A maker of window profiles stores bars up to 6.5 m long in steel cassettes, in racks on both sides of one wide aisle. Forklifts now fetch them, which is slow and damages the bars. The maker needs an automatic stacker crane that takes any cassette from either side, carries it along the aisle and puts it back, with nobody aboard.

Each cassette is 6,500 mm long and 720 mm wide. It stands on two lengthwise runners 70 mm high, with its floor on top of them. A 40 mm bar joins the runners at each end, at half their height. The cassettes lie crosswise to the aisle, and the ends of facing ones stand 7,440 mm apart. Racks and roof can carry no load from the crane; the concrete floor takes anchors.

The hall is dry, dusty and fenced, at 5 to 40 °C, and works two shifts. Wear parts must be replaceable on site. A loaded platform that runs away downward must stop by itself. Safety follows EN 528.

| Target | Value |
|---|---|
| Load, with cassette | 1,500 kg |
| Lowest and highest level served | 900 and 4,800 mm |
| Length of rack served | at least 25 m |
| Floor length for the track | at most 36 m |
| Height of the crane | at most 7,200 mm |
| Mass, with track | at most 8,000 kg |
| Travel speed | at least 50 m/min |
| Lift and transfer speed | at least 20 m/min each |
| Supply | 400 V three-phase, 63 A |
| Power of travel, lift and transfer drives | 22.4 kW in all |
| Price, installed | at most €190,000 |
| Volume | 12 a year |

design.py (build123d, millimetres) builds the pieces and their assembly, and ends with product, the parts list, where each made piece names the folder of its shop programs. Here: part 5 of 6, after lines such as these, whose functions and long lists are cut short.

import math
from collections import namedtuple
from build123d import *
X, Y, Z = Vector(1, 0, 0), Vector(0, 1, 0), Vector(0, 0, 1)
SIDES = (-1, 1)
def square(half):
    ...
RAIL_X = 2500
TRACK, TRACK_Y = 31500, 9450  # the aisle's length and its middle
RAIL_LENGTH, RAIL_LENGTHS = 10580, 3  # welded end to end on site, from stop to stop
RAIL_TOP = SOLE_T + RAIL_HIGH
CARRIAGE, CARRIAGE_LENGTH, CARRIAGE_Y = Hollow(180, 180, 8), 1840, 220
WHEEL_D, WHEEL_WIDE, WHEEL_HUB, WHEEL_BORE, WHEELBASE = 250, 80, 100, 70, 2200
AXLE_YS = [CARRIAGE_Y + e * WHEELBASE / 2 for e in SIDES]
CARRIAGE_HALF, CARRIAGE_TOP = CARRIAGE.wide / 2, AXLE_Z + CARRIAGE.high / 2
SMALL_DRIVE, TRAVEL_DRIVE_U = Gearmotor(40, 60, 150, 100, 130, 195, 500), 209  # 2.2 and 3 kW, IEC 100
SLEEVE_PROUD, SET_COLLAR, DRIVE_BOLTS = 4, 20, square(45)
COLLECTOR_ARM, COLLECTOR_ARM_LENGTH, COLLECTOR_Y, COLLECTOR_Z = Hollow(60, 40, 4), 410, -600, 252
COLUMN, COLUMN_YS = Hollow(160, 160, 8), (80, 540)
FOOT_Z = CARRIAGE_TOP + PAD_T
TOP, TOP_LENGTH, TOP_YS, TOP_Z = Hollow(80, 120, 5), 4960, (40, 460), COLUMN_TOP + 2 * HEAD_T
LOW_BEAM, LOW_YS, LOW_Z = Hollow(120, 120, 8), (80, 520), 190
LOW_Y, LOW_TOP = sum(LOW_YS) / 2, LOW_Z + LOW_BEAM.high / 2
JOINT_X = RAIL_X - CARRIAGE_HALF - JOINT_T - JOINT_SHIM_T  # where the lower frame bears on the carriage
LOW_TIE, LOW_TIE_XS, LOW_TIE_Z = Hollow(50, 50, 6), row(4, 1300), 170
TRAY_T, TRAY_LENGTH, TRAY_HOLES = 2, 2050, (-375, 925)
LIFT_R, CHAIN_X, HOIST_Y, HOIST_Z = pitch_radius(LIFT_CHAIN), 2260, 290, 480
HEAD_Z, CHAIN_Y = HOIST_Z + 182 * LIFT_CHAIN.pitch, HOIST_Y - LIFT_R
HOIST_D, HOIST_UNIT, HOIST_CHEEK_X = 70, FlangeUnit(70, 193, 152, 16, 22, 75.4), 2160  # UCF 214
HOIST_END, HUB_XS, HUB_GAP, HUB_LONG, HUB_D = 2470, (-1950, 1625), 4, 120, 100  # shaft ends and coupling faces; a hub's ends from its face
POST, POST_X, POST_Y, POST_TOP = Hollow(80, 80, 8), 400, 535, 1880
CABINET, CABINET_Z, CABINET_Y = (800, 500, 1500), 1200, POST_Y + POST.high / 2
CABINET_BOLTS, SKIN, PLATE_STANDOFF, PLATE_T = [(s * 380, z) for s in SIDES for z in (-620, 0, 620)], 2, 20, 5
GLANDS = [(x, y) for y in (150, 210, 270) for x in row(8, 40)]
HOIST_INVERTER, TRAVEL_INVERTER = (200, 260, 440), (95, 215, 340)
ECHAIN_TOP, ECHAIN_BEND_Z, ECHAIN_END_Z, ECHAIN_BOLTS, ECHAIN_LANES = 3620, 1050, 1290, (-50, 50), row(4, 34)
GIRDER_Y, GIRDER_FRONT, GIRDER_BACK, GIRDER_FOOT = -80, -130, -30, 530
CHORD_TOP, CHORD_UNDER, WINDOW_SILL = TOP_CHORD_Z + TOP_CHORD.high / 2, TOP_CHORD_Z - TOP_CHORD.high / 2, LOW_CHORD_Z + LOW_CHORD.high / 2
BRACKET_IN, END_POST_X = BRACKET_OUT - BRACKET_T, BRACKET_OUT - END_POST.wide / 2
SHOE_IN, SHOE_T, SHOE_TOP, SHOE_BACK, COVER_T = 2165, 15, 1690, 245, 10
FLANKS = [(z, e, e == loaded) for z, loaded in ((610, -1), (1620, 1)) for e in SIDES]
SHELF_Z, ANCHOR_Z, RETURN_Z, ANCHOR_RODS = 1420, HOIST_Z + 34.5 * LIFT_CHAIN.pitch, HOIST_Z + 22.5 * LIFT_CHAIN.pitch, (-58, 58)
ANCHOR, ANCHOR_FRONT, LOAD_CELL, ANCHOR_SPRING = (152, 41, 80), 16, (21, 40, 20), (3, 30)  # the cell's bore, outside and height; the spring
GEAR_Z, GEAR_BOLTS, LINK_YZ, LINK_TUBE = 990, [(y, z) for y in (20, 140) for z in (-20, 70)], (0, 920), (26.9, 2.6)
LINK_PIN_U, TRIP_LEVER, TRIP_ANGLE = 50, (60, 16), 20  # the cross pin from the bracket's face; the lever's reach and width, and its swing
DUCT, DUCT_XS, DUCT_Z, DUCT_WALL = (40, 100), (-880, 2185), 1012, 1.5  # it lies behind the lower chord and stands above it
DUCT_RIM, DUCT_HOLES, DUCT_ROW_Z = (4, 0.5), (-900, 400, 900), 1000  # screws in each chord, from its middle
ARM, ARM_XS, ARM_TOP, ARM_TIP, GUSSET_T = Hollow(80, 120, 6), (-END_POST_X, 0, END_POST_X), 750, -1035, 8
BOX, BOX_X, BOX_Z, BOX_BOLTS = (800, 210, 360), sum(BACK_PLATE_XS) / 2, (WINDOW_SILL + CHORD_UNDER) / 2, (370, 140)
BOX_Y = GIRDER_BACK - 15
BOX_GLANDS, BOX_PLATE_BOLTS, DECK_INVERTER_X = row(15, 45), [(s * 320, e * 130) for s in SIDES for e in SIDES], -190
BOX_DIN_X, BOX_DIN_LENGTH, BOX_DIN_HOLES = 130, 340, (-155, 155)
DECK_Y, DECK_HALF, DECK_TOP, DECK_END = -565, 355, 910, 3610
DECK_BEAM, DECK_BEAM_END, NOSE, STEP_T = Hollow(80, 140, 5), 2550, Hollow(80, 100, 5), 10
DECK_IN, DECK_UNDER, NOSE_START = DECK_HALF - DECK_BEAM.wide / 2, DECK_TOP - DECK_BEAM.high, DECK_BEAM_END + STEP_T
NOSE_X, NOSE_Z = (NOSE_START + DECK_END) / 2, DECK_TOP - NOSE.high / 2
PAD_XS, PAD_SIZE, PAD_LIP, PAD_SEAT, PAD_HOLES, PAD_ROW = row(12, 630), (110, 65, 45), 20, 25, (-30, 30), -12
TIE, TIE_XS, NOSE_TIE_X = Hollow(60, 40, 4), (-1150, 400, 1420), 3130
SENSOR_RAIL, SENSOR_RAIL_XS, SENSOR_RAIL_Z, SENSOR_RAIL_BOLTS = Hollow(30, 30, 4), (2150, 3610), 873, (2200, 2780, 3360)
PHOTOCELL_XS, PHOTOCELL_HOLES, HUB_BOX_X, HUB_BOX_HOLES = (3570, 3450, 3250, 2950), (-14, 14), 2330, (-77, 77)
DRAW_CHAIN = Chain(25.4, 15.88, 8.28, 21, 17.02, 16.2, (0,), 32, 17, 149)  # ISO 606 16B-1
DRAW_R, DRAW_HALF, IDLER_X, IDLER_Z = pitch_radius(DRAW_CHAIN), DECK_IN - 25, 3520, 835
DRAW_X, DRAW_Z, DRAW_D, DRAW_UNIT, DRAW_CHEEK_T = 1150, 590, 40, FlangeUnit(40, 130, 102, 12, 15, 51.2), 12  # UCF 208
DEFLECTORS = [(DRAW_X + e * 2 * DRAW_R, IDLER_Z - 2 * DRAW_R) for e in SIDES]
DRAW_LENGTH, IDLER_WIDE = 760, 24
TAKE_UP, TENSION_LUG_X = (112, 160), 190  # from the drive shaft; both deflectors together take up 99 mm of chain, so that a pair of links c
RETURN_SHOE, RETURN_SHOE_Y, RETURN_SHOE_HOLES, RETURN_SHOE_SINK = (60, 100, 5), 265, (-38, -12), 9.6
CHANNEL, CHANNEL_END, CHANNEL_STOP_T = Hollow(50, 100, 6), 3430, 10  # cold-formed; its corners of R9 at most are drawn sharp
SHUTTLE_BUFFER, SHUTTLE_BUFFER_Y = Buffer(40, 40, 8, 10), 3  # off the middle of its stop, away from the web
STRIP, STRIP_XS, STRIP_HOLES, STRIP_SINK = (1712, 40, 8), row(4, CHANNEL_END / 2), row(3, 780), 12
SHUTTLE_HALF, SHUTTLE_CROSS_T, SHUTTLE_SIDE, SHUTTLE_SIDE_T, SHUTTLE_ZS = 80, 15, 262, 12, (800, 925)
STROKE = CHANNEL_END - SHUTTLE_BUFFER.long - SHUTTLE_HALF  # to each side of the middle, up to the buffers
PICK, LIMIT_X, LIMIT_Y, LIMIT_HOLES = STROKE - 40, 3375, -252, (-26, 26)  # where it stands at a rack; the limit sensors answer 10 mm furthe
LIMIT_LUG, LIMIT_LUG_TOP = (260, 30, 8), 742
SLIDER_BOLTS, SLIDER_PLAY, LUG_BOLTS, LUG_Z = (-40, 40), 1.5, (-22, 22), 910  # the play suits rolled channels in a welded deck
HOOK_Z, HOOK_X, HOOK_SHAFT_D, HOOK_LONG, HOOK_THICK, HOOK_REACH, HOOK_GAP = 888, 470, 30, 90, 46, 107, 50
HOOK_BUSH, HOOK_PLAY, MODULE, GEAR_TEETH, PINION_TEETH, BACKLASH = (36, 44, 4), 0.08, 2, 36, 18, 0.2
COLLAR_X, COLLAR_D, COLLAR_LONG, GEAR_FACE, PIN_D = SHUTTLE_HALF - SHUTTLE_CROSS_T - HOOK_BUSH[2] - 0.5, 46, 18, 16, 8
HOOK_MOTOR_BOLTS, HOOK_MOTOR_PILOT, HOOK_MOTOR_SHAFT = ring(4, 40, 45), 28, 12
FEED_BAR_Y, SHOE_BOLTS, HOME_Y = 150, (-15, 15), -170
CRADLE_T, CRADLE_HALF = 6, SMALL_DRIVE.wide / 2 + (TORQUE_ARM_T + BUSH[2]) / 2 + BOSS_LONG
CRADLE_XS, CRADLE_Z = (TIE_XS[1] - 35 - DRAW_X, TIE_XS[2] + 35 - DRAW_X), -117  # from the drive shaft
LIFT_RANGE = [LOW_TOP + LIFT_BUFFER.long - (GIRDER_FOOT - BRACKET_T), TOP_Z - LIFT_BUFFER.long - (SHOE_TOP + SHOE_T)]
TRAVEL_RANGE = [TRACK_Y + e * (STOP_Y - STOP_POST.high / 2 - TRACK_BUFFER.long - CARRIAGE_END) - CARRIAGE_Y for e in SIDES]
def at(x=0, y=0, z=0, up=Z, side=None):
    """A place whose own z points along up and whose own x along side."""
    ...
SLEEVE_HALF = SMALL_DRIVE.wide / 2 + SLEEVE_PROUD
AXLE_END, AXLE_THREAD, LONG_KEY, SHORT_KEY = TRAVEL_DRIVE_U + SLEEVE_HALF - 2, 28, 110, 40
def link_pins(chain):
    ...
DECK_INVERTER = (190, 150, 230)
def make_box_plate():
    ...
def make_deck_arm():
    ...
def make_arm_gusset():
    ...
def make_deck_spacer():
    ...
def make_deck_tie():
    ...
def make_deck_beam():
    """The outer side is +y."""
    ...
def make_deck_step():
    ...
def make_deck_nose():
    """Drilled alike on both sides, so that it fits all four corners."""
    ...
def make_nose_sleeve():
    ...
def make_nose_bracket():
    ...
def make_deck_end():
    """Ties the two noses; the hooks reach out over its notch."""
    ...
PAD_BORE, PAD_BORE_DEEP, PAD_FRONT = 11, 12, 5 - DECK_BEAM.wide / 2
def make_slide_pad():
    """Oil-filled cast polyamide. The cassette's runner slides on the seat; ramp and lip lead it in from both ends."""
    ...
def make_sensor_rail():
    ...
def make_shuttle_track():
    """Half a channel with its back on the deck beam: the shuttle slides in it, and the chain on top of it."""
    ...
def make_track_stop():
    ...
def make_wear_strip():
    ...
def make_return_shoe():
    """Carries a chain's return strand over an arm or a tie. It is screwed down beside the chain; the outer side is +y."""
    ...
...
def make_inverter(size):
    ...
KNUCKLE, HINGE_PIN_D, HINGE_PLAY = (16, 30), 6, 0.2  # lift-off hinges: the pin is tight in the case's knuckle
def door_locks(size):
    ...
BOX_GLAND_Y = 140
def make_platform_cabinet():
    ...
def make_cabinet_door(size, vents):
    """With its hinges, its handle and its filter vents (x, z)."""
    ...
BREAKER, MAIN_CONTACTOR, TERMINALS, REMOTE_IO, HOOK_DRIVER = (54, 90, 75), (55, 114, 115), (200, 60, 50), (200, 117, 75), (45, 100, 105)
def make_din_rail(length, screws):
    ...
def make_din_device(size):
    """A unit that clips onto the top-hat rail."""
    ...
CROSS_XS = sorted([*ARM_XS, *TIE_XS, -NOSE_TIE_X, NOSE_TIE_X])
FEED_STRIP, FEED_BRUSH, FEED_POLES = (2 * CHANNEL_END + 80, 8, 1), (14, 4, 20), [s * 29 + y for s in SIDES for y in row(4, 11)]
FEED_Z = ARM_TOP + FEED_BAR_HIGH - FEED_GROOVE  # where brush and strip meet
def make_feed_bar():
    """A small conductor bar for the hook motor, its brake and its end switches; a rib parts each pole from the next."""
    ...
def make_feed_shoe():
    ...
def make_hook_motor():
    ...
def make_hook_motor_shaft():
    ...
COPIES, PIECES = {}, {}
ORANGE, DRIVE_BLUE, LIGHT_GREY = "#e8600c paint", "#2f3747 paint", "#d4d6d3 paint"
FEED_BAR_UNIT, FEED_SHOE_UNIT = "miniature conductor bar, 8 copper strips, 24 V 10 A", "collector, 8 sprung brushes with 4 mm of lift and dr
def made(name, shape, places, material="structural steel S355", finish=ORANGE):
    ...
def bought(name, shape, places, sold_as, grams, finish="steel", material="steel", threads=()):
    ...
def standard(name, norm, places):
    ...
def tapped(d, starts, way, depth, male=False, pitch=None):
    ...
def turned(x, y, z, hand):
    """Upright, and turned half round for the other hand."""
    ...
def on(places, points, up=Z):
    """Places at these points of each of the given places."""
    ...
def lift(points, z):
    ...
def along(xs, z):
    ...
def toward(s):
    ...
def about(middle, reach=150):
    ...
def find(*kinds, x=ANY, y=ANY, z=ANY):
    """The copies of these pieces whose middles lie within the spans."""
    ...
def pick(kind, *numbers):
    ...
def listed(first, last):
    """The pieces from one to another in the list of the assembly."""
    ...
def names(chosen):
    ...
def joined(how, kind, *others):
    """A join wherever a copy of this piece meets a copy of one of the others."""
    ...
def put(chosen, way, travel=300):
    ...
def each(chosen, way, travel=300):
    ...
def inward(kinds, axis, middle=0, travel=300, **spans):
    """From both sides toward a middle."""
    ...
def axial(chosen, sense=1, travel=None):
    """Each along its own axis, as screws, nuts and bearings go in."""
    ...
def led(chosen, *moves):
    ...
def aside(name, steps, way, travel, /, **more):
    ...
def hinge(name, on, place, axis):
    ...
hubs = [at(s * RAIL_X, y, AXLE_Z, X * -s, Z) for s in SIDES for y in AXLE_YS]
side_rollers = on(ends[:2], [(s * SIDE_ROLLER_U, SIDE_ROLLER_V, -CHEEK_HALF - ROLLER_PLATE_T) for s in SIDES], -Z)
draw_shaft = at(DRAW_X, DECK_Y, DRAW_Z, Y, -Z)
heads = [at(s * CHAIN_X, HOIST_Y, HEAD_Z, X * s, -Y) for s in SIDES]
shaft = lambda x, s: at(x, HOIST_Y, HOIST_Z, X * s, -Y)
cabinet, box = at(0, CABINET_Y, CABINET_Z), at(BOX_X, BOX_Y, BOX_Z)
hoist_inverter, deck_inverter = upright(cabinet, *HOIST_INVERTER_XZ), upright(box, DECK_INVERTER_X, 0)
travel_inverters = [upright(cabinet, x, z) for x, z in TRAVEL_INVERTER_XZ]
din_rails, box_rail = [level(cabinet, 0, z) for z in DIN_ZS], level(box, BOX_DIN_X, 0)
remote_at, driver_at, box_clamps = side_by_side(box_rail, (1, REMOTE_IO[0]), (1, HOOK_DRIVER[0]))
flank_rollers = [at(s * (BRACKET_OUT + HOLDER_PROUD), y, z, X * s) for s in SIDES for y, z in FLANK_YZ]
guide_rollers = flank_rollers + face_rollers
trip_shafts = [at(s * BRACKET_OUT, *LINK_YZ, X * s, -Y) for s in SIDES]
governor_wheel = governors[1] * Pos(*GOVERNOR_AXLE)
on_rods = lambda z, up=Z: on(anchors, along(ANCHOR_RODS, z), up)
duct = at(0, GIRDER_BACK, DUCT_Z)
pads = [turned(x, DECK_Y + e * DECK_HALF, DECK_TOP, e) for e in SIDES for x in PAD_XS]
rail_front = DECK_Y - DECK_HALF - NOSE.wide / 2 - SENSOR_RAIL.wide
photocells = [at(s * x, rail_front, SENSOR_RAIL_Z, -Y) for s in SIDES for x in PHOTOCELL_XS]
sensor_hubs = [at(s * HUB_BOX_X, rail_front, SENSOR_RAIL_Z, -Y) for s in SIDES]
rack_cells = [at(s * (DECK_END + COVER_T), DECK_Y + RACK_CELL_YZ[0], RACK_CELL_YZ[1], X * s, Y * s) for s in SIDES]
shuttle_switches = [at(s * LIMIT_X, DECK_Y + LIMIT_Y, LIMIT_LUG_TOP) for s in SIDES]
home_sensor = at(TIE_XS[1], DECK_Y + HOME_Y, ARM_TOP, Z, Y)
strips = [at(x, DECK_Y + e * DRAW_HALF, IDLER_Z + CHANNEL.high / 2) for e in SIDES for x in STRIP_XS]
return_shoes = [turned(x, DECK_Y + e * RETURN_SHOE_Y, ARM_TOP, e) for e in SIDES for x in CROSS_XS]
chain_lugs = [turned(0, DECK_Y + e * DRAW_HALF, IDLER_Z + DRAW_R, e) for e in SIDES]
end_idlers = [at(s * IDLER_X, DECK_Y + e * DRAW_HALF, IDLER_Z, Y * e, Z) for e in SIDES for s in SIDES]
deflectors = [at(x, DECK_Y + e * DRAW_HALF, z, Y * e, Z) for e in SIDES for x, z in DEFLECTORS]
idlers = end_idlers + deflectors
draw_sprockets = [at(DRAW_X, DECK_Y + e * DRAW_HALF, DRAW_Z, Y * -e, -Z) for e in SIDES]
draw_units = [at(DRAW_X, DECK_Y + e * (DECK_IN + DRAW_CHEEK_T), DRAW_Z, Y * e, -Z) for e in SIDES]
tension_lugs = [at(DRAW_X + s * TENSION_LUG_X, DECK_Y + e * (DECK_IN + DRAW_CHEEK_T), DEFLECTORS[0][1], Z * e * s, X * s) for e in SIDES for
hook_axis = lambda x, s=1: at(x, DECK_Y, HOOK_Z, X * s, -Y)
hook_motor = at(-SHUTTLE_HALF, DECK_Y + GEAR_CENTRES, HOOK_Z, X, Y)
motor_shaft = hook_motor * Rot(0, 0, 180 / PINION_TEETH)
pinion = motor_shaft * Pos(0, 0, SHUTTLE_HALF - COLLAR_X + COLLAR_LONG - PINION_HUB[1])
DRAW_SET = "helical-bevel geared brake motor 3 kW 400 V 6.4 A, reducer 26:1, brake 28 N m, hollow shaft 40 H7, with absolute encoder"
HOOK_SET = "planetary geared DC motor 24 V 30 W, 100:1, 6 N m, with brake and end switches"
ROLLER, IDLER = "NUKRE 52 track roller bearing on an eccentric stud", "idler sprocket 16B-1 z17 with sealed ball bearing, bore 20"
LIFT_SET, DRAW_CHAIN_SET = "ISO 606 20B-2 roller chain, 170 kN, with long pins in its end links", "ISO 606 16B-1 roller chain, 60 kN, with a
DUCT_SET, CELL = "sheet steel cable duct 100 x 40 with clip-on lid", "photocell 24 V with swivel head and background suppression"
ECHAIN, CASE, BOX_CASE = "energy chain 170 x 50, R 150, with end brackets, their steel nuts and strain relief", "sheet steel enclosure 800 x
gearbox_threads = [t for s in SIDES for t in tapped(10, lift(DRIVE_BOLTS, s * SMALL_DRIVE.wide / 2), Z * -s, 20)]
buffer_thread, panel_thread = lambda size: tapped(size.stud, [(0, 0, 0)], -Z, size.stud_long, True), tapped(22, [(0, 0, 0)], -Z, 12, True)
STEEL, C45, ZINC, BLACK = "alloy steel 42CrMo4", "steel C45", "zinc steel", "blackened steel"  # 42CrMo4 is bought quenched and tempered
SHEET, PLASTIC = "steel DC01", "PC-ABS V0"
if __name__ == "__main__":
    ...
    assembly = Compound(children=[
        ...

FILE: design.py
        *standard("Take-up nut", "ISO4032 M20", on_rods(RETURN_Z - ANCHOR[2] / 2, -Z)),  # Take-up nut
        *bought("Cable duct", make_cable_duct(), [duct], DUCT_SET, 6400, "#6c727c paint"),  # Cable duct
        *bought("Duct lid", make_duct_lid(), [duct], DUCT_SET, 4400, "#6c727c paint"),  # Duct lid
        *standard("Duct screw", "ISO7380 M5x8", [at(x, GIRDER_BACK + DUCT_WALL, DUCT_ROW_Z, Y) for x in DUCT_SCREW_XS]),  # Duct screw
        *bought("Platform cabinet", make_platform_cabinet(), [box], BOX_CASE, 11000, LIGHT_GREY, threads=tapped(8, [(x, PLATE_STANDOFF, z) for x, z in BOX_PLATE_BOLTS], -Y, 16) + tapped(6, door_locks(BOX), -Y, 10)),  # Platform cabinet
        *bought("Platform cabinet door", make_cabinet_door(BOX, []), [box], BOX_CASE, 4500, LIGHT_GREY),  # Platform cabinet door
        *standard("Box screw", "ISO4762 M6x10", on([box], [(s * BOX_BOLTS[0], SKIN, e * BOX_BOLTS[1]) for s in SIDES for e in SIDES], Y)),  # Box screw
        *made("Box plate", make_box_plate(), on([box], [(0, PLATE_STANDOFF, 0)]), "mild steel S235", ZINC),  # Box plate
        *bought("Extractor inverter", make_inverter(DECK_INVERTER), [deck_inverter], "vector inverter 400 V 3 kW 7.7 A, 11.5 A peak, with torque limit and brake output", 3500, "#33363b plastic", PLASTIC),  # Extractor inverter
        *bought("Box rail", make_din_rail(BOX_DIN_LENGTH, BOX_DIN_HOLES), [box_rail], "EN 60715 top-hat rail 35 x 7.5 x 340", 115, ZINC),  # Box rail
        *bought("Remote IO", make_din_device(REMOTE_IO), remote_at, "safety remote I/O module 24 V, a circuit board with terminals, 2 load cell inputs and Ethernet", 800, "#4b535c plastic", PLASTIC),  # Remote IO
        *bought("Hook driver", make_din_device(HOOK_DRIVER), driver_at, "reversing DC motor driver 24 V 5 A", 200, "#c9cbc8 plastic", PLASTIC),  # Hook driver

        *made("Deck arm", make_deck_arm(), [at(x, GIRDER_FRONT, ARM_TOP - ARM.high / 2) for x in ARM_XS]),  # Deck arm
        *made("Arm gusset", make_arm_gusset(), [at(x + s * 24, GIRDER_FRONT, ARM_TOP - ARM.high) for x in ARM_XS for s in SIDES]),  # Arm gusset
        *made("Deck spacer", make_deck_spacer(), [at(x, DECK_Y + e * DECK_HALF, ARM_TOP) for x in (*ARM_XS, *TIE_XS) for e in SIDES]),  # Deck spacer
        *made("Deck beam", make_deck_beam(), [turned(0, DECK_Y + e * DECK_HALF, DECK_TOP - DECK_BEAM.high / 2, e) for e in SIDES]),  # Deck beam
        *made("Deck step", make_deck_step(), [at(s * (DECK_BEAM_END + STEP_T / 2), DECK_Y + e * DECK_HALF, DECK_TOP - DECK_BEAM.high / 2) for s in SIDES for e in SIDES]),  # Deck step
        *made("Deck nose", make_deck_nose(), [turned(s * NOSE_X, DECK_Y + e * DECK_HALF, NOSE_Z, s) for s in SIDES for e in SIDES]),  # Deck nose
        *made("Nose sleeve", make_nose_sleeve(), on(end_idlers, [(0, 0, DECK_IN - DRAW_HALF)])),  # Nose sleeve
        *made("Nose bracket", make_nose_bracket(), [at(s * NOSE_TIE_X, DECK_Y + e * (DECK_HALF + 20), ARM_TOP) for s in SIDES for e in SIDES]),  # Nose bracket
        *made("Deck tie", make_deck_tie(), [at(x, DECK_Y, ARM_TOP - TIE.high / 2) for x in (*TIE_XS, -NOSE_TIE_X, NOSE_TIE_X)]),  # Deck tie
        *made("Deck end", make_deck_end(), [at(s * (DECK_END + COVER_T / 2), DECK_Y, NOSE_Z) for s in SIDES]),  # Deck end
        *made("Limit lug", make_limit_lug(), [turned(s * LIMIT_LUG_X, DECK_Y + LIMIT_Y, LIMIT_LUG_TOP, s) for s in SIDES]),  # Limit lug
        *made("Slide pad", make_slide_pad(), pads, "PA6", "#efe9dc plastic"),  # Slide pad
        *standard("Pad washer", "ISO7089 M5", on(pads, [(x, PAD_ROW, PAD_SEAT - PAD_BORE_DEEP) for x in PAD_HOLES])),  # Pad washer
        *standard("Pad screw", "ISO4762 M5x20", on(pads, [(x, PAD_ROW, PAD_SEAT - PAD_BORE_DEEP + WASHER[5][2]) for x in PAD_HOLES])),  # Pad screw
        *made("Sensor rail", make_sensor_rail(), [at(s * SENSOR_RAIL_XS[0], rail_front + SENSOR_RAIL.wide / 2, SENSOR_RAIL_Z, Z * s, X * s) for s in SIDES], "aluminium 6063-T6", "aluminium"),  # Sensor rail
        *standard("Sensor rail screw", "ISO4762 M5x10", [at(s * x, rail_front + SENSOR_RAIL.wide - SENSOR_RAIL.wall, SENSOR_RAIL_Z, -Y) for s in SIDES for x in SENSOR_RAIL_BOLTS]),  # Sensor rail screw
        *bought("Photocell", make_photocell(-40), photocells, CELL, 60, "#30343a plastic", PLASTIC),  # Photocell
        *bought("Rack photocell", make_photocell(50), rack_cells, CELL, 60, "#30343a plastic", PLASTIC),  # Rack photocell
        *bought("Shuttle limit sensor", make_shuttle_switch(), shuttle_switches, "inductive safety sensor 24 V, 8 mm range, narrow", 70, "#d9b310 plastic", PLASTIC),  # Shuttle limit sensor
        *bought("Sensor hub", make_sensor_hub(), sensor_hubs, "M12 sensor distributor 24 V, 6 ports", 180, "#8d9094 plastic", PLASTIC),  # Sensor hub
        *bought("Home sensor", make_home_sensor(), [home_sensor], "inductive sensor 24 V, 8 mm range", 80, "#30343a plastic", PLASTIC),  # Home sensor
        *standard("Photocell screw", "ISO4762 M4x8", on(photocells + rack_cells + [home_sensor], along(PHOTOCELL_HOLES, EAR_T)) + on(sensor_hubs, along(HUB_BOX_HOLES, EAR_T))
                  + on(shuttle_switches, along(LIMIT_HOLES, EAR_T))),  # Photocell screw

        *made("Shuttle track", make_shuttle_track(), [at(s * CHANNEL_END / 2, DECK_Y + e * DECK_IN, IDLER_Z, Z, Y * -e) for e in SIDES for s in SIDES]),  # Shuttle track
        *made("Track stop", make_track_stop(), [turned(s * (CHANNEL_END + CHANNEL_STOP_T / 2), DECK_Y + e * (DECK_IN - CHANNEL.wide / 2), IDLER_Z, e) for s in SIDES for e in SIDES]),  # Track stop
        *bought("Shuttle buffer", make_buffer(SHUTTLE_BUFFER), [at(s * CHANNEL_END, DECK_Y + e * (DECK_IN - CHANNEL.wide / 2 - SHUTTLE_BUFFER_Y), IDLER_Z, X * -s) for s in SIDES for e in SIDES],
                "polyurethane buffer 40 x 40, M8, 70 J", 70, "black rubber", "TPU", buffer_thread(SHUTTLE_BUFFER)),  # Shuttle buffer
        *made("Wear strip", make_wear_strip(), strips, "HDPE", "#2f6b3c plastic"),  # Wear strip
        *standard("Strip screw", "ISO10642 M5x12", on(strips, along(STRIP_HOLES, STRIP[2] - 0.4))),  # Strip screw
        *made("Return shoe", make_return_shoe(), return_shoes, "HDPE", "#2f6b3c plastic"),  # Return shoe
        *standard("Return shoe screw", "ISO10642 M4x10", on(return_shoes, [(0, y, RETURN_SHOE[2] - 0.32) for y in RETURN_SHOE_HOLES])),  # Return shoe screw
        *made("Drive cheek", make_drive_cheek(), [at(DRAW_X, DECK_Y + e * (DECK_IN + DRAW_CHEEK_T / 2), DRAW_Z) for e in SIDES]),  # Drive cheek
        *made("Tension lug", make_tension_lug(), tension_lugs),  # Tension lug
        *standard("Tension nut", "ISO4032 M10", on(tension_lugs, [(7.5, 12, 0)], X)),  # Tension nut
        *standard("Tension screw", "ISO4017 M10x90", on(tension_lugs, [(DEFLECTORS[1][0] - DRAW_X + HEXAGON[20][0] / 2 + 90 - TENSION_LUG_X, 12, 0)], X)),  # Tension screw
        *made("Cradle side", make_cradle_side(), [at(DRAW_X, DECK_Y + e * (CRADLE_HALF + CRADLE_T / 2), DRAW_Z) for e in SIDES]),  # Cradle side
        *made("Cradle floor", make_cradle_floor(), [at(DRAW_X, DECK_Y, DRAW_Z + CRADLE_Z)]),  # Cradle floor
        *bought("Extractor gearmotor", make_small_gearmotor(), [at(DRAW_X, DECK_Y, DRAW_Z, Y, -X)], DRAW_SET, 51000, DRIVE_BLUE, "cast iron", gearbox_threads),  # Extractor gearmotor
        *bought("Extractor output", make_hollow_shaft(SMALL_DRIVE, SET_COLLAR), [draw_shaft], DRAW_SET, 5200, threads=tapped(8, [(-DRAW_D / 2, 0, -SLEEVE_HALF - SET_COLLAR / 2)], -X, 10)),  # Extractor output
        *made("Extractor shaft", make_extractor_shaft(), on([draw_shaft], [(0, 0, -DRAW_LENGTH / 2)]), C45, "steel"),  # Extractor shaft
        *bought("Extractor key", make_key(DRAW_D, LONG_KEY), [draw_shaft], "DIN 6885 A key 12 x 8 x 110", 81),  # Extractor key
        *bought("Short key", make_key(DRAW_D, SHORT_KEY), on([draw_shaft], [(0, 0, e * DRAW_KEY_V) for e in SIDES]), "DIN 6885 A key 12 x 8 x 40", 28),  # Short key
        *bought("Extractor sprocket", make_extractor_sprocket(), draw_sprockets, "sprocket 16B-1 z17, hardened, bore 40 H7 with keyway", 2300, BLACK, threads=tapped(8, [(-DRAW_D / 2, 0, DRAW_SET_Z)], -X, 16)),  # Extractor sprocket
        *standard("Extractor set screw", "ISO4026 M8x16", on(draw_sprockets, [(-DRAW_D / 2 - 16, 0, DRAW_SET_Z)], -X) + on([draw_shaft], [(-DRAW_D / 2 - 16, 0, -SLEEVE_HALF - SET_COLLAR / 2)], -X)),  # Extractor set screw
        *bought("Extractor bearing", make_flange_unit(DRAW_UNIT), draw_units, "UCF 208 flange bearing unit, with grease nipple", 1300, DRIVE_BLUE, "cast iron"),  # Extractor bearing
        *bought("Extractor bearing insert", make_flange_insert(DRAW_UNIT), draw_units, "UCF 208 flange bearing unit, with grease nipple", 650, threads=tapped(8, [(-DRAW_D / 2, 0, DRAW_UNIT.high - 7)], -X, 10)),  # Extractor bearing insert
        *standard("Extractor insert screw", "ISO4026 M8x10", on(draw_units, [(-DRAW_D / 2 - 10, 0, DRAW_UNIT.high - 7)], -X)),  # Extractor insert screw
        *standard("Extractor bearing bolt", "ISO4017 M12x30", on(draw_units, lift(square(DRAW_UNIT.bolts / 2), DRAW_UNIT.foot))),  # Extractor bearing bolt
        *bought("Idler sprocket", make_idler_sprocket(), idlers, IDLER, 1500, BLACK),  # Idler sprocket
        *bought("Idler race", make_idler_race(), idlers, IDLER, 110),  # Idler race
        *made("Idler spacer", make_idler_spacer(), on(idlers, [(0, 0, IDLER_WIDE / 2)]), C45, ZINC),  # Idler spacer
        *standard("Idler bolt", "ISO4762 M20x140", on(end_idlers, [(0, 0, -IDLER_WIDE / 2)], -Z)),  # Idler bolt
        *standard("Deflector bolt", "ISO4017 M20x70", on(deflectors, [(0, 0, -IDLER_WIDE / 2)], -Z)),  # Deflector bolt
        *standard("Idler nut", "ISO4032 M20", [p * Rot(0, 0, 90) for p in on(end_idlers, [(0, 0, DECK_IN - DRAW_HALF + NOSE.wide)])] + on(deflectors, [(0, 0, DECK_IN - DRAW_HALF + DRAW_CHEEK_T)])),  # Idler nut
        *bought("Extractor chain", make_extractor_chain(), [at(0, DECK_Y + e * DRAW_HALF, IDLER_Z, -Y) for e in SIDES], DRAW_CHAIN_SET, 40000, BLACK),  # Extractor chain
        *bought("Chain lug", make_chain_lug(), chain_lugs, DRAW_CHAIN_SET, 450, ZINC, threads=tapped(8, [(x, SHUTTLE_SIDE - DRAW_HALF, LUG_Z - IDLER_Z - DRAW_R) for x in LUG_BOLTS], Y, 10)),  # Chain lug
        *bought("Lug pin", make_chain_pin(DRAW_CHAIN, LUG_YS[1] - LUG_YS[0]), on(chain_lugs, [(x, sum(LUG_YS) / 2, 0) for x in link_pins(DRAW_CHAIN)], Y), DRAW_CHAIN_SET, 20),  # Lug pin
        *standard("Lug screw", "ISO4762 M8x20", [at(x, DECK_Y + e * SHUTTLE_IN, LUG_Z, Y * -e) for e in SIDES for x in LUG_BOLTS]),  # Lug screw
        *made("Shuttle cross", make_shuttle_cross(), [at(s * SHUTTLE_CROSS_X, DECK_Y, HOOK_Z) for s in SIDES]),  # Shuttle cross
        *made("Shuttle side", make_shuttle_side(), [at(0, DECK_Y + e * (SHUTTLE_IN + SHUTTLE_SIDE_T / 2), IDLER_Z) for e in SIDES]),  # Shuttle side
        *made("Shuttle slider", make_shuttle_slider(), [at(0, DECK_Y + e * SHUTTLE_SIDE, IDLER_Z, Y * -e, X * e) for e in SIDES], "acetal (POM)", "#efe9dc plastic"),  # Shuttle slider
        *standard("Slider screw", "ISO4762 M10x40", [at(x, DECK_Y + e * SHUTTLE_IN, IDLER_Z, Y * -e) for e in SIDES for x in SLIDER_BOLTS]),  # Slider screw
        *made("Hook bush", make_hook_bush(), [hook_axis(s * (SHUTTLE_HALF - SHUTTLE_CROSS_T), -s) for s in SIDES], "phosphor bronze", "bronze"),  # Hook bush
        *made("Hook shaft", make_hook_shaft(), [hook_axis(0)], STEEL, "steel"),  # Hook shaft
        *made("Hook", make_hook(), [hook_axis(s * HOOK_X) for s in SIDES], STEEL, BLACK),  # Hook
        *made("Hook gear", make_hook_gear(), [hook_axis(-COLLAR_X)], C45, "steel"),  # Hook gear
        *made("Thrust collar", make_thrust_collar(), [hook_axis(COLLAR_X, -1)], C45, "steel"),  # Thrust collar
        *standard("Cross pin", "ISO2338 8x45", [at(x, DECK_Y, HOOK_Z - 22.5) for x in PIN_XS]),  # Cross pin
        *bought("Hook motor", make_hook_motor(), [hook_motor], HOOK_SET, 1300, ZINC, threads=tapped(5, lift(HOOK_MOTOR_BOLTS, 0), -Z, 12)),  # Hook motor
        *bought("Hook motor shaft", make_hook_motor_shaft(), [motor_shaft], HOOK_SET, 100),  # Hook motor shaft
        *standard("Hook motor screw", "ISO4762 M5x25", on([hook_motor], lift(HOOK_MOTOR_BOLTS, SHUTTLE_CROSS_T))),  # Hook motor screw

        *made("Hook pinion", make_hook_pinion(), [pinion], C45, "steel"),  # Hook pinion
        *standard("Pinion set screw", "ISO4026 M5x8", on([pinion], [(0, PINION_HUB[0] / 2, PINION_HUB[1] / 2)], Y)),  # Pinion set screw
        *bought("Feed bar", make_feed_bar(), [at(0, DECK_Y + FEED_BAR_Y, ARM_TOP)], FEED_BAR_UNIT, 9400, "#3f8068 plastic", "PVC"),  # Feed bar
        *bought("Feed strip", make_contact(*FEED_STRIP), [at(0, DECK_Y + FEED_BAR_Y + y, FEED_Z - FEED_STRIP[2] / 2) for y in FEED_POLES], FEED_BAR_UNIT, 490, "copper", "copper"),  # Feed strip
        *standard("Feed bar screw", "ISO4762 M4x12", [at(x, DECK_Y + FEED_BAR_Y, ARM_TOP + 5) for x in CROSS_XS]),  # Feed bar screw
        *bought("Feed shoe", make_feed_shoe(), [at(SHUTTLE_HALF, DECK_Y + FEED_BAR_Y, SHOE_Z)], FEED_SHOE_UNIT, 190, "black plastic", "PA6-GF30 V0"),  # Feed shoe
        *bought("Feed brush", make_contact(*FEED_BRUSH), [at(SHUTTLE_HALF + 10, DECK_Y + FEED_BAR_Y + y, FEED_Z + FEED_BRUSH[2] / 2) for y in FEED_POLES], FEED_SHOE_UNIT, 6, "copper", "copper"),  # Feed brush
        *standard("Feed shoe screw", "ISO4762 M5x30", [at(SHUTTLE_HALF + 20, DECK_Y + FEED_BAR_Y + y, SHOE_Z, X) for y in SHOE_BOLTS]),  # Feed shoe screw
    ])
    wheel_spans = [dict(x=toward(s), y=about(y)) for s in SIDES for y in AXLE_YS]
    on_wheel = ("Wheel", "Idle axle", "Drive axle", "Wheel bearing inner", "Travel output", "Travel key", "End disc", "End screw")
    on_hoist_shaft = (*listed("Hoist stub shaft", "Sprocket set screw"), "Hoist bearing insert", "Hoist insert screw", "Hoist output", "Output set screw", *listed("Coupling hub", "Coupling nut"))
    on_draw_shaft = (*listed("Extractor output", "Extractor set screw"), "Extractor bearing insert", "Extractor insert screw")
    EARTHING = listed("Earth lock washer", "Earth stud")
    draw_arm, box_screws = dict(y=about(DECK_Y)), dict(x=about(BOX_X, 450))
    parts = {
        **{f"wheel {k + 1}": find(*on_wheel, **spans) for k, spans in enumerate(wheel_spans)},
        **{f"side roller {k + 1}": [c] for k, c in enumerate(COPIES["Side roller"])},
        "hoist shaft": find(*on_hoist_shaft),
        **{f"head sprocket {k + 1}": find("Head sprocket", "Head bearing outer", x=toward(s)) for k, s in enumerate(SIDES)},
        **{f"guide roller {k + 1}": [c] for k, c in enumerate(COPIES["Guide roller"])},
        "extractor shaft": find(*on_draw_shaft),
        "safety link": find("Safety link", "Trip shaft", "Link pin"),
        "governor wheel": find("Governor wheel"),
        **{f"idler {k + 1}": [c] for k, c in enumerate(COPIES["Idler sprocket"])},
        "hooks": find(*listed("Hook shaft", "Cross pin")),
        "hook pinion": find("Hook motor shaft", "Hook pinion", "Pinion set screw"),
        "shuttle": find(*listed("Chain lug", "Hook bush"), "Hook motor", "Hook motor screw", *listed("Feed shoe", "Feed shoe screw")),
    }
    rest = lambda chosen: [c for c in chosen if c.name not in {o.name for body in parts.values() for o in body}]
    parts["platform"] = rest(find(*listed("Centre post", "Feed shoe screw"), "Energy chain end") + find("Torque boss", *listed("Torque arm", "Bush bolt"), **draw_arm)
                             + find("Plate screw", "Inverter screw", "DIN rail screw", "End clamp", "Hinge pin", "Door screw", *EARTHING, **box_screws) + find("Energy chain screw", z=about(ECHAIN_END_Z)))
    parts["crane"] = rest(find(*listed("Carriage tube", "Energy chain screw")) + find("Buffer nut", y=about(0)))
    bodies = {"track": names(find("Floor rail")), **{body: names(chosen) for body, chosen in parts.items()}}

    # ---- Welded seams: each piece, and what it is welded to
    SEAMS = {
        "Floor rail": ["Floor rail"], "Stop post": ["Stop base"], "Buffer nut": ["Stop post", "Front beam", "Top beam"],
        "Carriage tube": ["Bulkhead", "Mast pad", "Joint pad", "Collector arm"], "Wheel cheek": ["Bulkhead", "Carriage end", "Roller plate", "Panel gusset"],
        "Torque boss": ["Carriage tube", "Cradle side"], "Panel shelf": ["Panel gusset", "Panel post"], "Panel plate": ["Panel post"],
        "Front beam": ["Low tie", "Frame end", "Hoist cheek", "Centre spur"], "Spur cap": ["Centre spur"], "Transformer shelf": ["Outrigger"], "Cabinet post": ["Post cap", "Post gusset"],
        "Rear beam": ["Low tie", "Frame end", "Hoist cheek", "Torque lug", "Cabinet post", "Post gusset", "Outrigger"],
        "Front column": ["Mast foot", "Batten", "Mast head"], "Rear column": ["Mast foot", "Batten", "Mast head", "Lifting eye", "Trough stay"],
        "Top beam": ["Top seat", "Top cap", "Top rung", "Head cheek"], "Torque tube": ["Tube flange"],
        "Centre post": ["Centre rib", "Lower chord", "Top chord", "Chord cap", "Link lug", "Deck arm", "Arm gusset"],
        "End post": ["Lower chord", "Top chord", "Lift bracket", "Post foot", "Deck arm", "Arm gusset"], "Lower chord": ["Back plate"],
        "Top chord": ["Chord cap", "Lift bracket", "Shoe cheek", "Shoe front", "Back plate", "Chain landing", "Laser target"],
        "Lift bracket": ["Anchor shelf", "Shoe front", "Shoe lid", "Roller lug", "Post foot"], "Shoe cheek": ["Anchor shelf", "Shoe front", "Shoe lid"],
        "Deck arm": ["Arm gusset", "Deck spacer"], "Deck beam": ["Deck spacer", "Deck step", "Shuttle track", "Drive cheek"],
        "Deck nose": ["Deck step", "Nose bracket", "Nose sleeve", "Deck end", "Shuttle track"], "Deck tie": ["Deck spacer", "Nose bracket", "Cradle side", "Limit lug"],
        "Shuttle track": ["Track stop"], "Cradle floor": ["Cradle side"], "Drive cheek": ["Tension lug"], "Shuttle cross": ["Shuttle side"],
    }
    PRESSED = {  # the wheels are shrunk on hot at the bench
        "Wheel": ["Idle axle", "Drive axle"], "Wheel bearing inner": ["Idle axle", "Drive axle"], "Bearing housing": ["Shaft seal", "Sealing cap"],
        "Torque arm": ["Rubber bush"], "Foot dowel": ["Mast pad"], "Head sprocket": ["Head bearing outer"], "Hook bush": ["Shuttle cross"], "Cross pin": ["Hook shaft"],
        "Hinge pin": ["Main cabinet", "Platform cabinet"], "Frame dowel": ["Joint pad"], "Head dowel": ["Mast head"], "Guide dowel": ["Guide bar"], "Link pin": ["Safety link"],
    }
    CLIPPED = {"DIN rail": listed("Safety PLC", "Terminal block"), "Box rail": ["Remote IO", "Hook driver"], "Main isolator": ["Isolator block"], "Cable duct": ["Duct lid"]}
    CLAMPED = {"End clamp": ["DIN rail", "Box rail"]}
    joins = [j for how, table in (("weld", SEAMS), ("press", PRESSED), ("snap", CLIPPED), ("clamp", CLAMPED)) for kind, others in table.items() for j in joined(how, kind, *others)]

    # ---- Axes, and what turns with them
    per_mm = lambda radius: 180 / math.pi / radius
    joints = [
        {"name": "travel", "type": "slide", "on": "track", "moves": "crane", "at": [0, CARRIAGE_Y, RAIL_TOP], "axis": list(Y), "range": TRAVEL_RANGE},
        {"name": "lift", "type": "slide", "on": "crane", "moves": "platform", "at": [0, COLUMN_YS[0], GEAR_Z], "axis": list(Z), "range": LIFT_RANGE},
        {"name": "extract", "type": "slide", "on": "platform", "moves": "shuttle", "at": [0, DECK_Y, IDLER_Z], "axis": list(X), "range": [-STROKE, STROKE]},
        {**hinge("hooks", "shuttle", hook_axis(0), -X), "range": [0, 90]},
        hinge("hook pinion", "shuttle", pinion, -X),
        *(hinge(f"wheel {k + 1}", "crane", hub, X) for k, hub in enumerate(hubs)),
        *(hinge(f"side roller {k + 1}", "crane", place, Z) for k, place in enumerate(side_rollers)),
        hinge("hoist shaft", "crane", shaft(0, 1), X),
        *(hinge(f"head sprocket {k + 1}", "crane", head, X) for k, head in enumerate(heads)),
        *(hinge(f"guide roller {k + 1}", "platform", place, place.z_axis.direction) for k, place in enumerate(guide_rollers)),
        hinge("extractor shaft", "platform", draw_shaft, Y),
        {**hinge("safety link", "platform", trip_shafts[0], X), "range": [0, TRIP_ANGLE], "holds_by": ["Safety gear-2", "Trip shaft-2"]},
        hinge("governor wheel", "platform", governor_wheel, X),
        *(hinge(f"idler {k + 1}", "platform", place, Y) for k, place in enumerate(idlers)),
    ]
    stops = [
        {"joint": "travel", "at": TRAVEL_RANGE[0], "between": ["Rail claw-1", "Track buffer-1"]}, {"joint": "travel", "at": TRAVEL_RANGE[1], "between": ["Rail claw-3", "Track buffer-2"]},
        {"joint": "lift", "at": LIFT_RANGE[0], "between": ["Post foot-1", "Lift buffer-1"]}, {"joint": "lift", "at": LIFT_RANGE[1], "between": ["Shoe lid-1", "Lift buffer-3"]},
        {"joint": "extract", "at": -STROKE, "between": ["Shuttle slider-1", "Shuttle buffer-1"]}, {"joint": "extract", "at": STROKE, "between": ["Shuttle slider-1", "Shuttle buffer-3"]},
        *({"joint": "safety link", "at": angle, "between": ["Trip shaft-2", "Safety gear-2"]} for angle in (0, TRIP_ANGLE)),
    ]
    rolling = lambda joint, slide, wheel, way: {"follows": joint, "drive": slide, "between": [wheel, way], "friction": True}
    chained = lambda joint, driver, wheel, other, chain, **more: {"follows": joint, "drive": driver, "between": [wheel, other], "belt": chain, **more}
    couples = [
        *(rolling(f"wheel {k + 1}", "travel", c.name, rail.name) for k, c in enumerate(COPIES["Wheel"])
          for rail in find("Floor rail", x=toward(math.copysign(1, c.low.X)), y=about((c.low.Y + c.high.Y) / 2, RAIL_LENGTH / 2))),
        *(rolling(f"guide roller {n}", "lift", f"Guide roller-{n}", f"Guide bar-{side + 1}") for side in range(2) for n, (*_, loaded) in enumerate(FLANKS, 1 + side * len(FLANKS)) if loaded),
        rolling("governor wheel", "lift", "Governor wheel-1", "Guide bar-2"),
        chained("hoist shaft", "lift", "Foot sprocket-2", "Chain pin-4", "Lift chain-2", ratio=-per_mm(LIFT_R)),
        *(chained(f"head sprocket {n}", "hoist shaft", f"Head sprocket-{n}", f"Foot sprocket-{n}", f"Lift chain-{n}") for n in (1, 2)),
        chained("idler 1", "extract", "Idler sprocket-1", "Chain lug-1", "Extractor chain-1", ratio=per_mm(DRAW_R)),
        chained("extractor shaft", "idler 1", "Extractor sprocket-1", "Idler sprocket-1", "Extractor chain-1"),
        *(chained(f"idler {n}", "extractor shaft", f"Idler sprocket-{n}", f"Extractor sprocket-{side}", f"Extractor chain-{side}", crossed=n > len(end_idlers))
          for n, side in ((2, 1), (3, 2), (4, 2), (5, 1), (6, 1), (7, 2), (8, 2))),
        {"follows": "hook pinion", "drive": "hooks", "ratio": -GEAR_TEETH / PINION_TEETH, "between": ["Hook pinion-1", "Hook gear-1"]},
    ]

    # Four-pole motors at 1450 rpm, 96% in each reducer; the inverters give twice the rated torque for a start, the extractor's 1.5 times
    def chain_drive(joint, unit, kilowatts, ratio, radius, start=2):
        speed = 1450 / 60 / ratio * 2 * math.pi * radius
        rated = round(0.96 * kilowatts * 1e6 / speed)
        return {"joint": joint, "by": unit, "rated": rated, "peak": round(start * rated), "speed": round(speed), "brake": True}

    drives = [
        chain_drive("travel", ["Travel gearmotor-1", "Travel output-1"], 2 * 2.2, 19, WHEEL_D / 2),
        chain_drive("lift", ["Hoist gearmotor-1", "Hoist output-1"], 15, 36, LIFT_R),
        chain_drive("extract", ["Extractor gearmotor-1", "Extractor output-1"], 3, 26, DRAW_R, 1.5),
        {"joint": "hooks", "by": ["Hook motor-1", "Hook motor shaft-1"], "rated": 11, "peak": 22, "speed": 90, "brake": True},
    ]

    # ---- Order of assembly; screws are class 8.8 or better, and all but the earth studs are set with threadlocker
    def wheel_set(s):
        here = dict(x=toward(s))
        shrunk = lambda y: [*put(find("Wheel", y=about(y), **here), Z), *put(find("Idle axle", "Drive axle", y=about(y), **here), X * s, 500)]
        return [*(step for k, y in enumerate(AXLE_YS) for step in aside(f"wheel set {s} {k}", shrunk(y), -Z, 300)),
                *(step for e in SIDES for n in (1, 2) for step in put([c for c in find("Wheel bearing inner", "Wheel bearing outer", x=toward(s), y=about(AXLE_YS[n - 1])) if c.up[0] == e], X * e, 250)),
                *axial(find("Housing shim", **here), travel=250), *axial(find("Bearing housing", **here), travel=250), *axial(find("Housing screw", **here)), *axial(find("Shaft seal", "Sealing cap", **here), travel=250)]

    def travel_drive(s):
        here = dict(x=toward(s), y=about(AXLE_YS[1], 400), z=(0, 1000))
        unit = [*put(find("Travel gearmotor", "Travel output", **here), Z), *axial(find("Torque arm", **here), travel=50), *axial(find("Arm bolt", **here)), *axial(find("Rubber bush", **here))]
        return [*put(find("Travel key", **here), Z, 50), *aside(f"travel drive {s}", unit, X * -s, 250), *axial(find("End disc", **here)), *axial(find("End screw", **here)), *axial(find("Bush bolt", **here))]

    def carriage(s):
        here = dict(x=toward(s))
        steps = [*put(find("Carriage tube", **here), Z), *(step for kind in ("Bulkhead", "Wheel cheek", "Carriage end") for step in inward([kind], Y, CARRIAGE_Y, **here)),
                 *put(find("Roller plate", **here), -Z), *put(find("Mast pad", **here), Z), *put(find("Joint pad", **here) + find("Torque boss", y=(0, math.inf), **here), X * -s),
                 *put(find("Collector arm", **here), -X), *put(find("Panel gusset", **here), Z), *put(find("Panel shelf", **here), Z), *put(find("Panel post", **here), Z), *put(find("Panel plate", **here), Z),
                 *wheel_set(s), *axial(find("Side roller stud", "Side roller", **here), travel=100), *axial(find("Side roller nut", **here)), *travel_drive(s),
                 *axial(find("Distance laser", "Travel limit sensor", z=(0, FOOT_Z + 100), **here)), *axial(find("Laser screw", "Sensor screw", z=(0, FOOT_Z), **here))]
        return aside(f"carriage {s}", steps, Z, 500)

    def mast(s):
        here = dict(x=toward(s))
        steps = [*put(find("Front column", **here), Z), *put(find("Batten", **here), Y), *put(find("Rear column", **here), Y), *put(find("Mast foot", **here), -Z), *put(find("Mast head", **here), Z),
                 *put(find("Lifting eye", **here), X * s), *put(find("Trough stay", **here), X), *each(find("Guide bar", **here), X * -s), *axial(find("Guide screw", **here)), *axial(find("Guide dowel", **here)),
                 *put(find("Chain trough", **here), -Y), *axial(find("Trough screw", **here)), *axial(find("Lift limit sensor", **here)), *axial(find("Sensor screw", x=about(s * RAIL_X, 60)))]
        return aside(f"mast {s}", steps, Z, 1000)

    def hoist_end(s):
        here = dict(x=toward(s))
        stub = [*put(find("Hoist stub shaft", "Hoist drive shaft", **here), Z), *put(find("Sprocket key", **here), -Y, 50)]
        return [*put(find("Foot sprocket", **here), Z), *aside(f"hoist stub {s}", stub, X * s, 900), *axial(find("Hoist bearing", "Hoist bearing insert", **here), travel=540),
                *axial(find("Hoist bearing bolt", **here)), *each(find("Hoist insert screw", "Sprocket set screw", **here), Y, 25)]

    def flank_roller(n):
        unit = [*put(pick("Roller holder", n), Z), *axial(pick("Guide roller stud", n) + pick("Guide roller", n), travel=50), *axial(pick("Guide roller nut", n))]
        return aside(f"flank roller {n}", unit, -flank_rollers[n - 1].z_axis.direction, 70)

    def head_sprocket(s):
        here = dict(x=toward(s))
        wheel = [*put(find("Head sprocket", **here), Z), *axial(find("Head bearing inner", "Head bearing outer", **here)), *axial(find("Head spacer", **here))]
        return [*aside(f"head sprocket {s}", wheel, Z, 400), *axial(find("Head axle", **here), -1)]

    def slid_on(clamps, travel):
        return [step for k, c in enumerate(clamps) for step in led([c], X * SIDES[k % 2] * travel, Y * 500)]

    def idler(n):
        bolt = find("Idler bolt", "Deflector bolt")[n - 1]
        out = Vector(*bolt.up) * -1
        return aside(f"idler {n}", [*put([bolt], Z), *put(pick("Idler race", n) + pick("Idler sprocket", n), out, 160), *put(pick("Idler spacer", n), out, 160)], -out, round(bolt.high.Y - bolt.low.Y))

    track = [*put(find("Sole plate", "Stop base", "Busbar stand", "Limit vane"), Z), *each(find("Floor rail"), Z), *put(find("Rail clip"), Z), *axial(find("Clip bolt")), *put(find("Stop post"), Z),
             *axial(pick("Buffer nut", 1, 2, 3, 4)), *axial(find("Track buffer")), *put(find("Reflector"), Y), *axial(find("Reflector screw")), *put(find("Sliding hanger"), X, 60), *axial(find("Busbar bolt")),
             *put(find("Fixed point"), Z), *put(find("Conductor rail", "Conductor strip"), Y, TRACK), *axial(find("Mains gland"))]
    lower_frame = [*put(find("Front beam"), Z), *put(find("Low tie"), Y), *put(find("Rear beam"), Y), *inward(["Frame end"], X), *put(find("Hoist cheek", "Torque lug", "Cabinet post"), Z),
                   *put(find("Post cap", "Post gusset"), Z), *put(find("Centre spur"), -Y), *put(find("Spur cap"), -Y), *put(find("Outrigger"), Y), *put(find("Transformer shelf"), Z),
                   *each(find("Cable tray"), Z), *axial(find("Tray screw")), *each(find(*EARTHING, x=about(0)), Z, 20), *axial(pick("Buffer nut", 5, 6)), *axial(find("Lift buffer", z=(0, 1000)))]
    drawn_back = {c.name: list(Vector(*c.up) * HUB_GAP) for c in find("Coupling sleeve")}
    cross_shaft = aside("cross shaft", [*put(find("Torque tube"), Z), *axial(find("Tube flange"), -1)], Z, 400, aside=drawn_back)
    hoist = [*hoist_end(-1), *hoist_end(1), *put(find("Reducer key"), -Y, 50), *put(find("Hoist gearmotor", "Hoist output"), -X, 450), *axial(find("Lug bolt", "Output set screw")), *put(find("Hub key"), -Y, 50),
             *axial(find("Coupling hub", "Coupling sleeve"), -1, 150), *axial(find("Hub set screw")), *cross_shaft, *axial(find("Coupling bolt")), *axial(find("Coupling nut"))]
    girder = [*put(find("Centre post"), Z), *inward(["Lower chord"], X), *inward(["End post"], X), *put(find("Top chord"), Z), *inward(["Chord cap"], X, z=(0, CHORD_TOP)), *put(find("Chord cap", x=about(0)), Z),
              *put(find("Centre rib"), -Y), *put(find("Lift bracket", "Shoe cheek", "Link lug", "Back plate", "Chain landing", "Laser target"), Y), *put(find("Post foot"), -Z), *put(find("Anchor shelf"), Y),
              *put(find("Shoe front"), -Y), *put(find("Shoe lid"), Z), *(step for s in SIDES for step in put(find("Roller lug", x=toward(s)), X * -s, 50))]
    deck = [*put(find("Deck arm"), -Y), *put(find("Arm gusset"), -Y), *put(find("Deck spacer", x=about(0)) + [c for s in SIDES for c in find("Deck spacer", x=about(s * END_POST_X))], Z), *put(find("Deck beam"), Z),
            *put([c for x in TIE_XS for c in find("Deck spacer", x=about(x))], -Z), *inward(["Deck step"], X), *inward(["Deck nose"], X), *axial(find("Nose sleeve")), *put(find("Nose bracket"), -Z), *put(find("Deck tie"), -Z),
            *inward(["Deck end", "Limit lug"], X), *each(find("Shuttle track"), Z), *put(find("Track stop"), Z), *put(find("Drive cheek"), -Z), *inward(["Tension lug"], Y, DECK_Y, 50), *put(find("Cradle side"), -Z), *put(find("Torque boss", **draw_arm), X), *put(find("Cradle floor"), -Z)]
    shuttle = [*put(pick("Shuttle side", 1), Z), *put(find("Shuttle cross"), Y), *put(pick("Shuttle side", 2), Y), *axial(find("Hook bush")), *put(find("Hook motor", "Hook motor shaft"), -X, 100),
               *axial(find("Hook motor screw")), *put(find("Hook gear", "Thrust collar"), Z), *put(find("Hook shaft"), X, 1000), *inward(["Hook"], X), *axial(find("Cross pin")),
               *put(find("Hook pinion"), X, 50), *axial(find("Pinion set screw")), *put(find("Feed shoe", "Feed brush"), X), *axial(find("Feed shoe screw"))]
    extractor = [*put(find("Extractor gearmotor", "Extractor output"), Z, 500), *led(find("Torque arm", **draw_arm), Y * (SLEEVE_PROUD + 1), Z * -20, X * 500),
                 *axial(find("Arm bolt", **draw_arm)), *led(find("Rubber bush", **draw_arm), Y * -60, X * 200), *led(find("Bush bolt", **draw_arm), Y * -60, X * 200), *put(find("Extractor sprocket"), -Z),
                 *aside("extractor shaft", [*put(find("Extractor shaft"), Z), *put(find("Extractor key", "Short key"), -Z, 50)], -Y, 900),
                 *axial(find("Extractor bearing", "Extractor bearing insert"), travel=100), *axial(find("Extractor bearing bolt")), *each(find("Extractor insert screw"), Z, 20), *axial(find("Extractor set screw")),
                 *put(find("Return shoe"), X, 70), *axial(find("Return shoe screw", "Shuttle buffer")), *(step for n in range(1, len(idlers) + 1) for step in idler(n)), *axial(find("Idler nut"), travel=50), *axial(find("Tension nut")), *axial(find("Tension screw")),
                 *put(find("Wear strip", "Feed bar", "Feed strip", "Home sensor", "Shuttle limit sensor"), Z), *axial(find("Strip screw", "Feed bar screw")), *axial(find("Shuttle slider"), travel=100),
                 *aside("shuttle", shuttle, Z, 400), *axial(find("Slider screw")),
                 *({"put": names(pick("Extractor chain", n) + pick("Chain lug", n) + pick("Lug pin", 2 * n - 1, 2 * n)), "in_place": "threaded"} for n in (1, 2)), *axial(find("Lug screw"))]
    off_hinges = (Z * (KNUCKLE[1] + 2), Y * 300)
    platform_box = [*aside("platform cabinet", [*put(find("Platform cabinet"), Y), *axial(find("Hinge pin", **box_screws))], Y, 300),
                    *axial(find("Box screw")), *put(find("Box plate"), Y), *axial(find("Plate screw", **box_screws)), *put(find("Extractor inverter", "Box rail"), Y),
                    *axial(find("Inverter screw", "DIN rail screw", **box_screws)), *each(find("Remote IO", "Hook driver"), Y), *slid_on(pick("End clamp", 5, 6), 55), *led(find("Platform cabinet door"), *off_hinges),
                    *axial(find("Door screw", **box_screws))]
    rollers = [*(step for n in range(1, len(flank_rollers) + 1) for step in flank_roller(n)), *axial(find("Holder screw"))]  # all twelve go in and come out on the side away from the mast
    for s, faces in zip(SIDES, ((9, 10), (11, 12))):
        rollers += [*led(pick("Guide roller stud", *faces) + pick("Guide roller", *faces), Y * 42, X * -100 * s), *led(pick("Guide roller nut", *faces), Y * -21.5, X * -100 * s)]
    platform = [*girder, *deck, *extractor, *put(find("Slide pad"), Z), *axial(find("Pad washer"), travel=50), *axial(find("Pad screw")), *put(find("Sensor rail", "Load plate"), -Y), *axial(find("Sensor rail screw", "Load plate screw"), travel=60),
                *axial(find("Photocell", "Rack photocell", "Sensor hub")), *axial(find("Photocell screw")), *rollers, *put(find("Cable duct"), Y), *axial(find("Duct screw"), travel=50), *put(find("Duct lid"), Y),
                *each(find(*EARTHING, **box_screws), Y, 20), *put(find("Safety link"), X, 5000), *axial(find("Safety gear", "Trip shaft")), *axial(find("Link pin")),
                *axial(find("Governor", "Left governor", "Governor wheel")), *axial(find("Safety gear bolt")), *platform_box]
    top_frame = [*put(pick("Top beam", 1), Z), *put(find("Top rung", "Head cheek"), Y), *put(pick("Top beam", 2), Y), *inward(["Top cap"], X), *put(find("Top seat"), -Z), *head_sprocket(-1), *head_sprocket(1),
                 *axial(find("End disc", z=about(HEAD_Z))), *axial(find("End screw", z=about(HEAD_Z))), *axial(pick("Buffer nut", 7, 8)), *axial(find("Lift buffer", z=about(TOP_Z))),
                 *axial(find("Distance laser", z=about(TOP_Z))), *each(find("Laser screw", z=about(TOP_Z)), X, 30)]
    under_shelf, over_shelf = dict(z=(0, SHELF_Z)), dict(z=(SHELF_Z, math.inf))
    chains = [*put(find("Anchor spring", "Load cell"), Y, 100), *put(find("Chain anchor"), Y, 150), *put(find("Anchor nut", **under_shelf), Y, 150), *put(find("Anchor lock nut", **under_shelf), Y, 150),
              *({"put": names(find("Lift chain", "Chain pin", x=toward(s))), "in_place": "threaded"} for s in SIDES), *axial(find("Anchor rod")),
              *axial(find("Anchor nut", **over_shelf), travel=60), *axial(find("Anchor lock nut", **over_shelf), travel=60), *axial(find("Take-up nut"), travel=60),
              *put(find("Head hood"), Z), *put(find("Sprocket guard"), Y, 250), *axial(find("Hood screw", "Guard screw"))]
    main_screws = dict(x=about(0, 450))
    main_cabinet = [*put(find("Main cabinet"), Y), *axial(find("Hinge pin", **main_screws)), *put(find("Mounting plate"), Y, 600), *axial(find("Plate screw", **main_screws)), *put(find("Hoist inverter", "Travel inverter", "DIN rail"), Y, 600),
                    *axial(find("Inverter screw", "DIN rail screw", **main_screws)), *each(find(*CLIPPED["DIN rail"]), Y, 600), *slid_on(pick("End clamp", 1, 2, 3, 4), 70),
                    *axial(find("Main isolator", "Stop button", "Radio")), *led(find("Isolator block"), X * 50, Y * 300),
                    *axial(pick("Resistor spacer", 1, 2, 3, 4)), *axial(find("Heat shield")), *axial(pick("Resistor spacer", 5, 6, 7, 8)), *axial(find("Braking resistor")), *axial(find("Resistor screw"))]
    door = [*put(find("Main cabinet door"), Z), *axial(find("Filter fan")), *axial(find("Fan screw"))]
    electrics = [*aside("main cabinet", main_cabinet, Y, 300), *axial(find("Cabinet bolt")), {"group": "cabinet door", "steps": door}, {"put": ["@cabinet door"], "path": [list(move) for move in off_hinges]},
                 *axial(find("Door screw", **main_screws)),
                 *put(find("Transformer"), Z), *axial(find("Transformer bolt")), {"put": names(find("Energy chain", "Energy chain end")), "in_place": "threaded"}, *axial(find("Energy chain screw")),
                 *put(find("Current collector", "Collector brush"), -Y, COLLECTOR_Y + TRACK / 2 - TRACK_Y + 200), *put(find("Conductor cap"), -Y, 50), *put(find("Towing arm"), X, 60),
                 *axial(find("Collector bolt"), travel=70), *put(find("Junction box"), -Y), *axial(find("Junction screw"), travel=90), *axial(find("Hand panel")), *axial(find("Panel screw"))]
    claws = [step for s in SIDES for step in inward(["Rail claw"], X, s * RAIL_X, 150, x=toward(s))]
    order = [*track, *carriage(-1), *carriage(1), *claws, *axial(find("Claw bolt")), *(step for s in SIDES for step in put(find("Joint shim", x=toward(s)), X * -s)), *aside("lower frame", lower_frame, Z, 600), *axial(find("Frame washer")),
             *axial(find("Frame bolt")), *(step for c in find("Frame dowel") for step in axial([c], travel=80)), *axial(find("Foot dowel")), *mast(-1), *mast(1), *(step for s in SIDES for step in led(find("Foot bolt", x=toward(s)), Z * 72, X * 300 * s)),
             *hoist, *aside("platform", platform, Z, 6000), *aside("top frame", top_frame, Z, 500), *axial(find("Head bolt", "Head dowel")), *chains, *electrics]

    # ---- Cable ways
    gland_z, tray_z, over_beam, behind = CABINET_Z - CABINET[2] / 2, LOW_TIE_Z + LOW_TIE.high / 2 + TRAY_T, LOW_TOP + 22, LOW_YS[1] + LOW_BEAM.wide / 2 + 8
    point = lambda place, *p: tuple((place * Pos(*p)).position)
    middle = lambda c: (c.low + c.high) / 2
    under = lambda c, dx=0: (middle(c).X + dx, c.low.Y + 22, c.low.Z)  # terminals of what is clipped to a rail
    front = lambda c, dx=0, dz=0: (middle(c).X + dx, c.high.Y, middle(c).Z + dz)
    hoist_terminal = lambda across, deep: point(hoist_inverter, -HOIST_INVERTER[2] / 2, across, deep)
    travel_terminal = lambda k, across, deep: point(travel_inverters[k], -TRAVEL_INVERTER[2] / 2, across, deep)
    deck_terminal = lambda gland: (BOX_X + BOX_GLANDS[gland], BOX_Y + BOX_GLAND_Y, BOX_Z - DECK_INVERTER[2] / 2)
    plc, ethernet, supply, terminals, remote, hook_driver = find("Safety PLC", "Ethernet switch", "Power supply", "Terminal block", "Remote IO", "Hook driver")
    breakers, contactors, brakes = find("Circuit breaker"), find("Main contactor"), find("Brake contactor")

    def from_cabinet(terminal, gland, level=None):
        """From a terminal down through a gland of the main cabinet."""
        (tx, ty, tz), x, y = terminal, GLANDS[gland][0], CABINET_Y + GLANDS[gland][1]
        return [terminal, (tx, ty, tz - 70), (x, y, tz - 190), (x, y, level or gland_z - 110 - 30 * (gland // 8))]

    def in_tray(d, terminal, gland, s, lane):
        """On over the rear beam into a lane of the tray."""
        way, y = from_cabinet(terminal, gland), LOW_Y + 110 - 22 * lane
        return [*way, (way[-1][0], y, way[-1][2]), (s * POST_X, y, tray_z + d / 2 + 0.5)]

    def out_of_tray(way, x, y):
        """Up out of its lane, and back over the rear beam at x."""
        _, lane, z = way[-1]
        return [*way, (x - math.copysign(180, x), lane, z), (x, lane, over_beam), (x, y, over_beam)]

    def along_beam(d, terminal, gland, s, lane, x):
        """Behind the rear beam to its end."""
        leave, z = s * (1300 + 50 * lane), LOW_TOP - 15 - 14 * lane
        return [*out_of_tray(in_tray(d, terminal, gland, s, lane), leave, behind), (leave + s * 150, behind, z), (x, behind, z)]

    def along_carriage(way, s, higher=0):
        """Out of the tray's end, over the front beam and forward beside the carriage."""
        _, lane, z = way[-1]
        x = s * (JOINT_X - 48)
        return [*way, (s * (HOIST_CHEEK_X + 30), lane, z), (x, lane, LOW_TOP + 14 + higher), (x, -200, LOW_TOP + 14 + higher), (s * (JOINT_X + 5), -520, CARRIAGE_TOP + 13 + higher)]
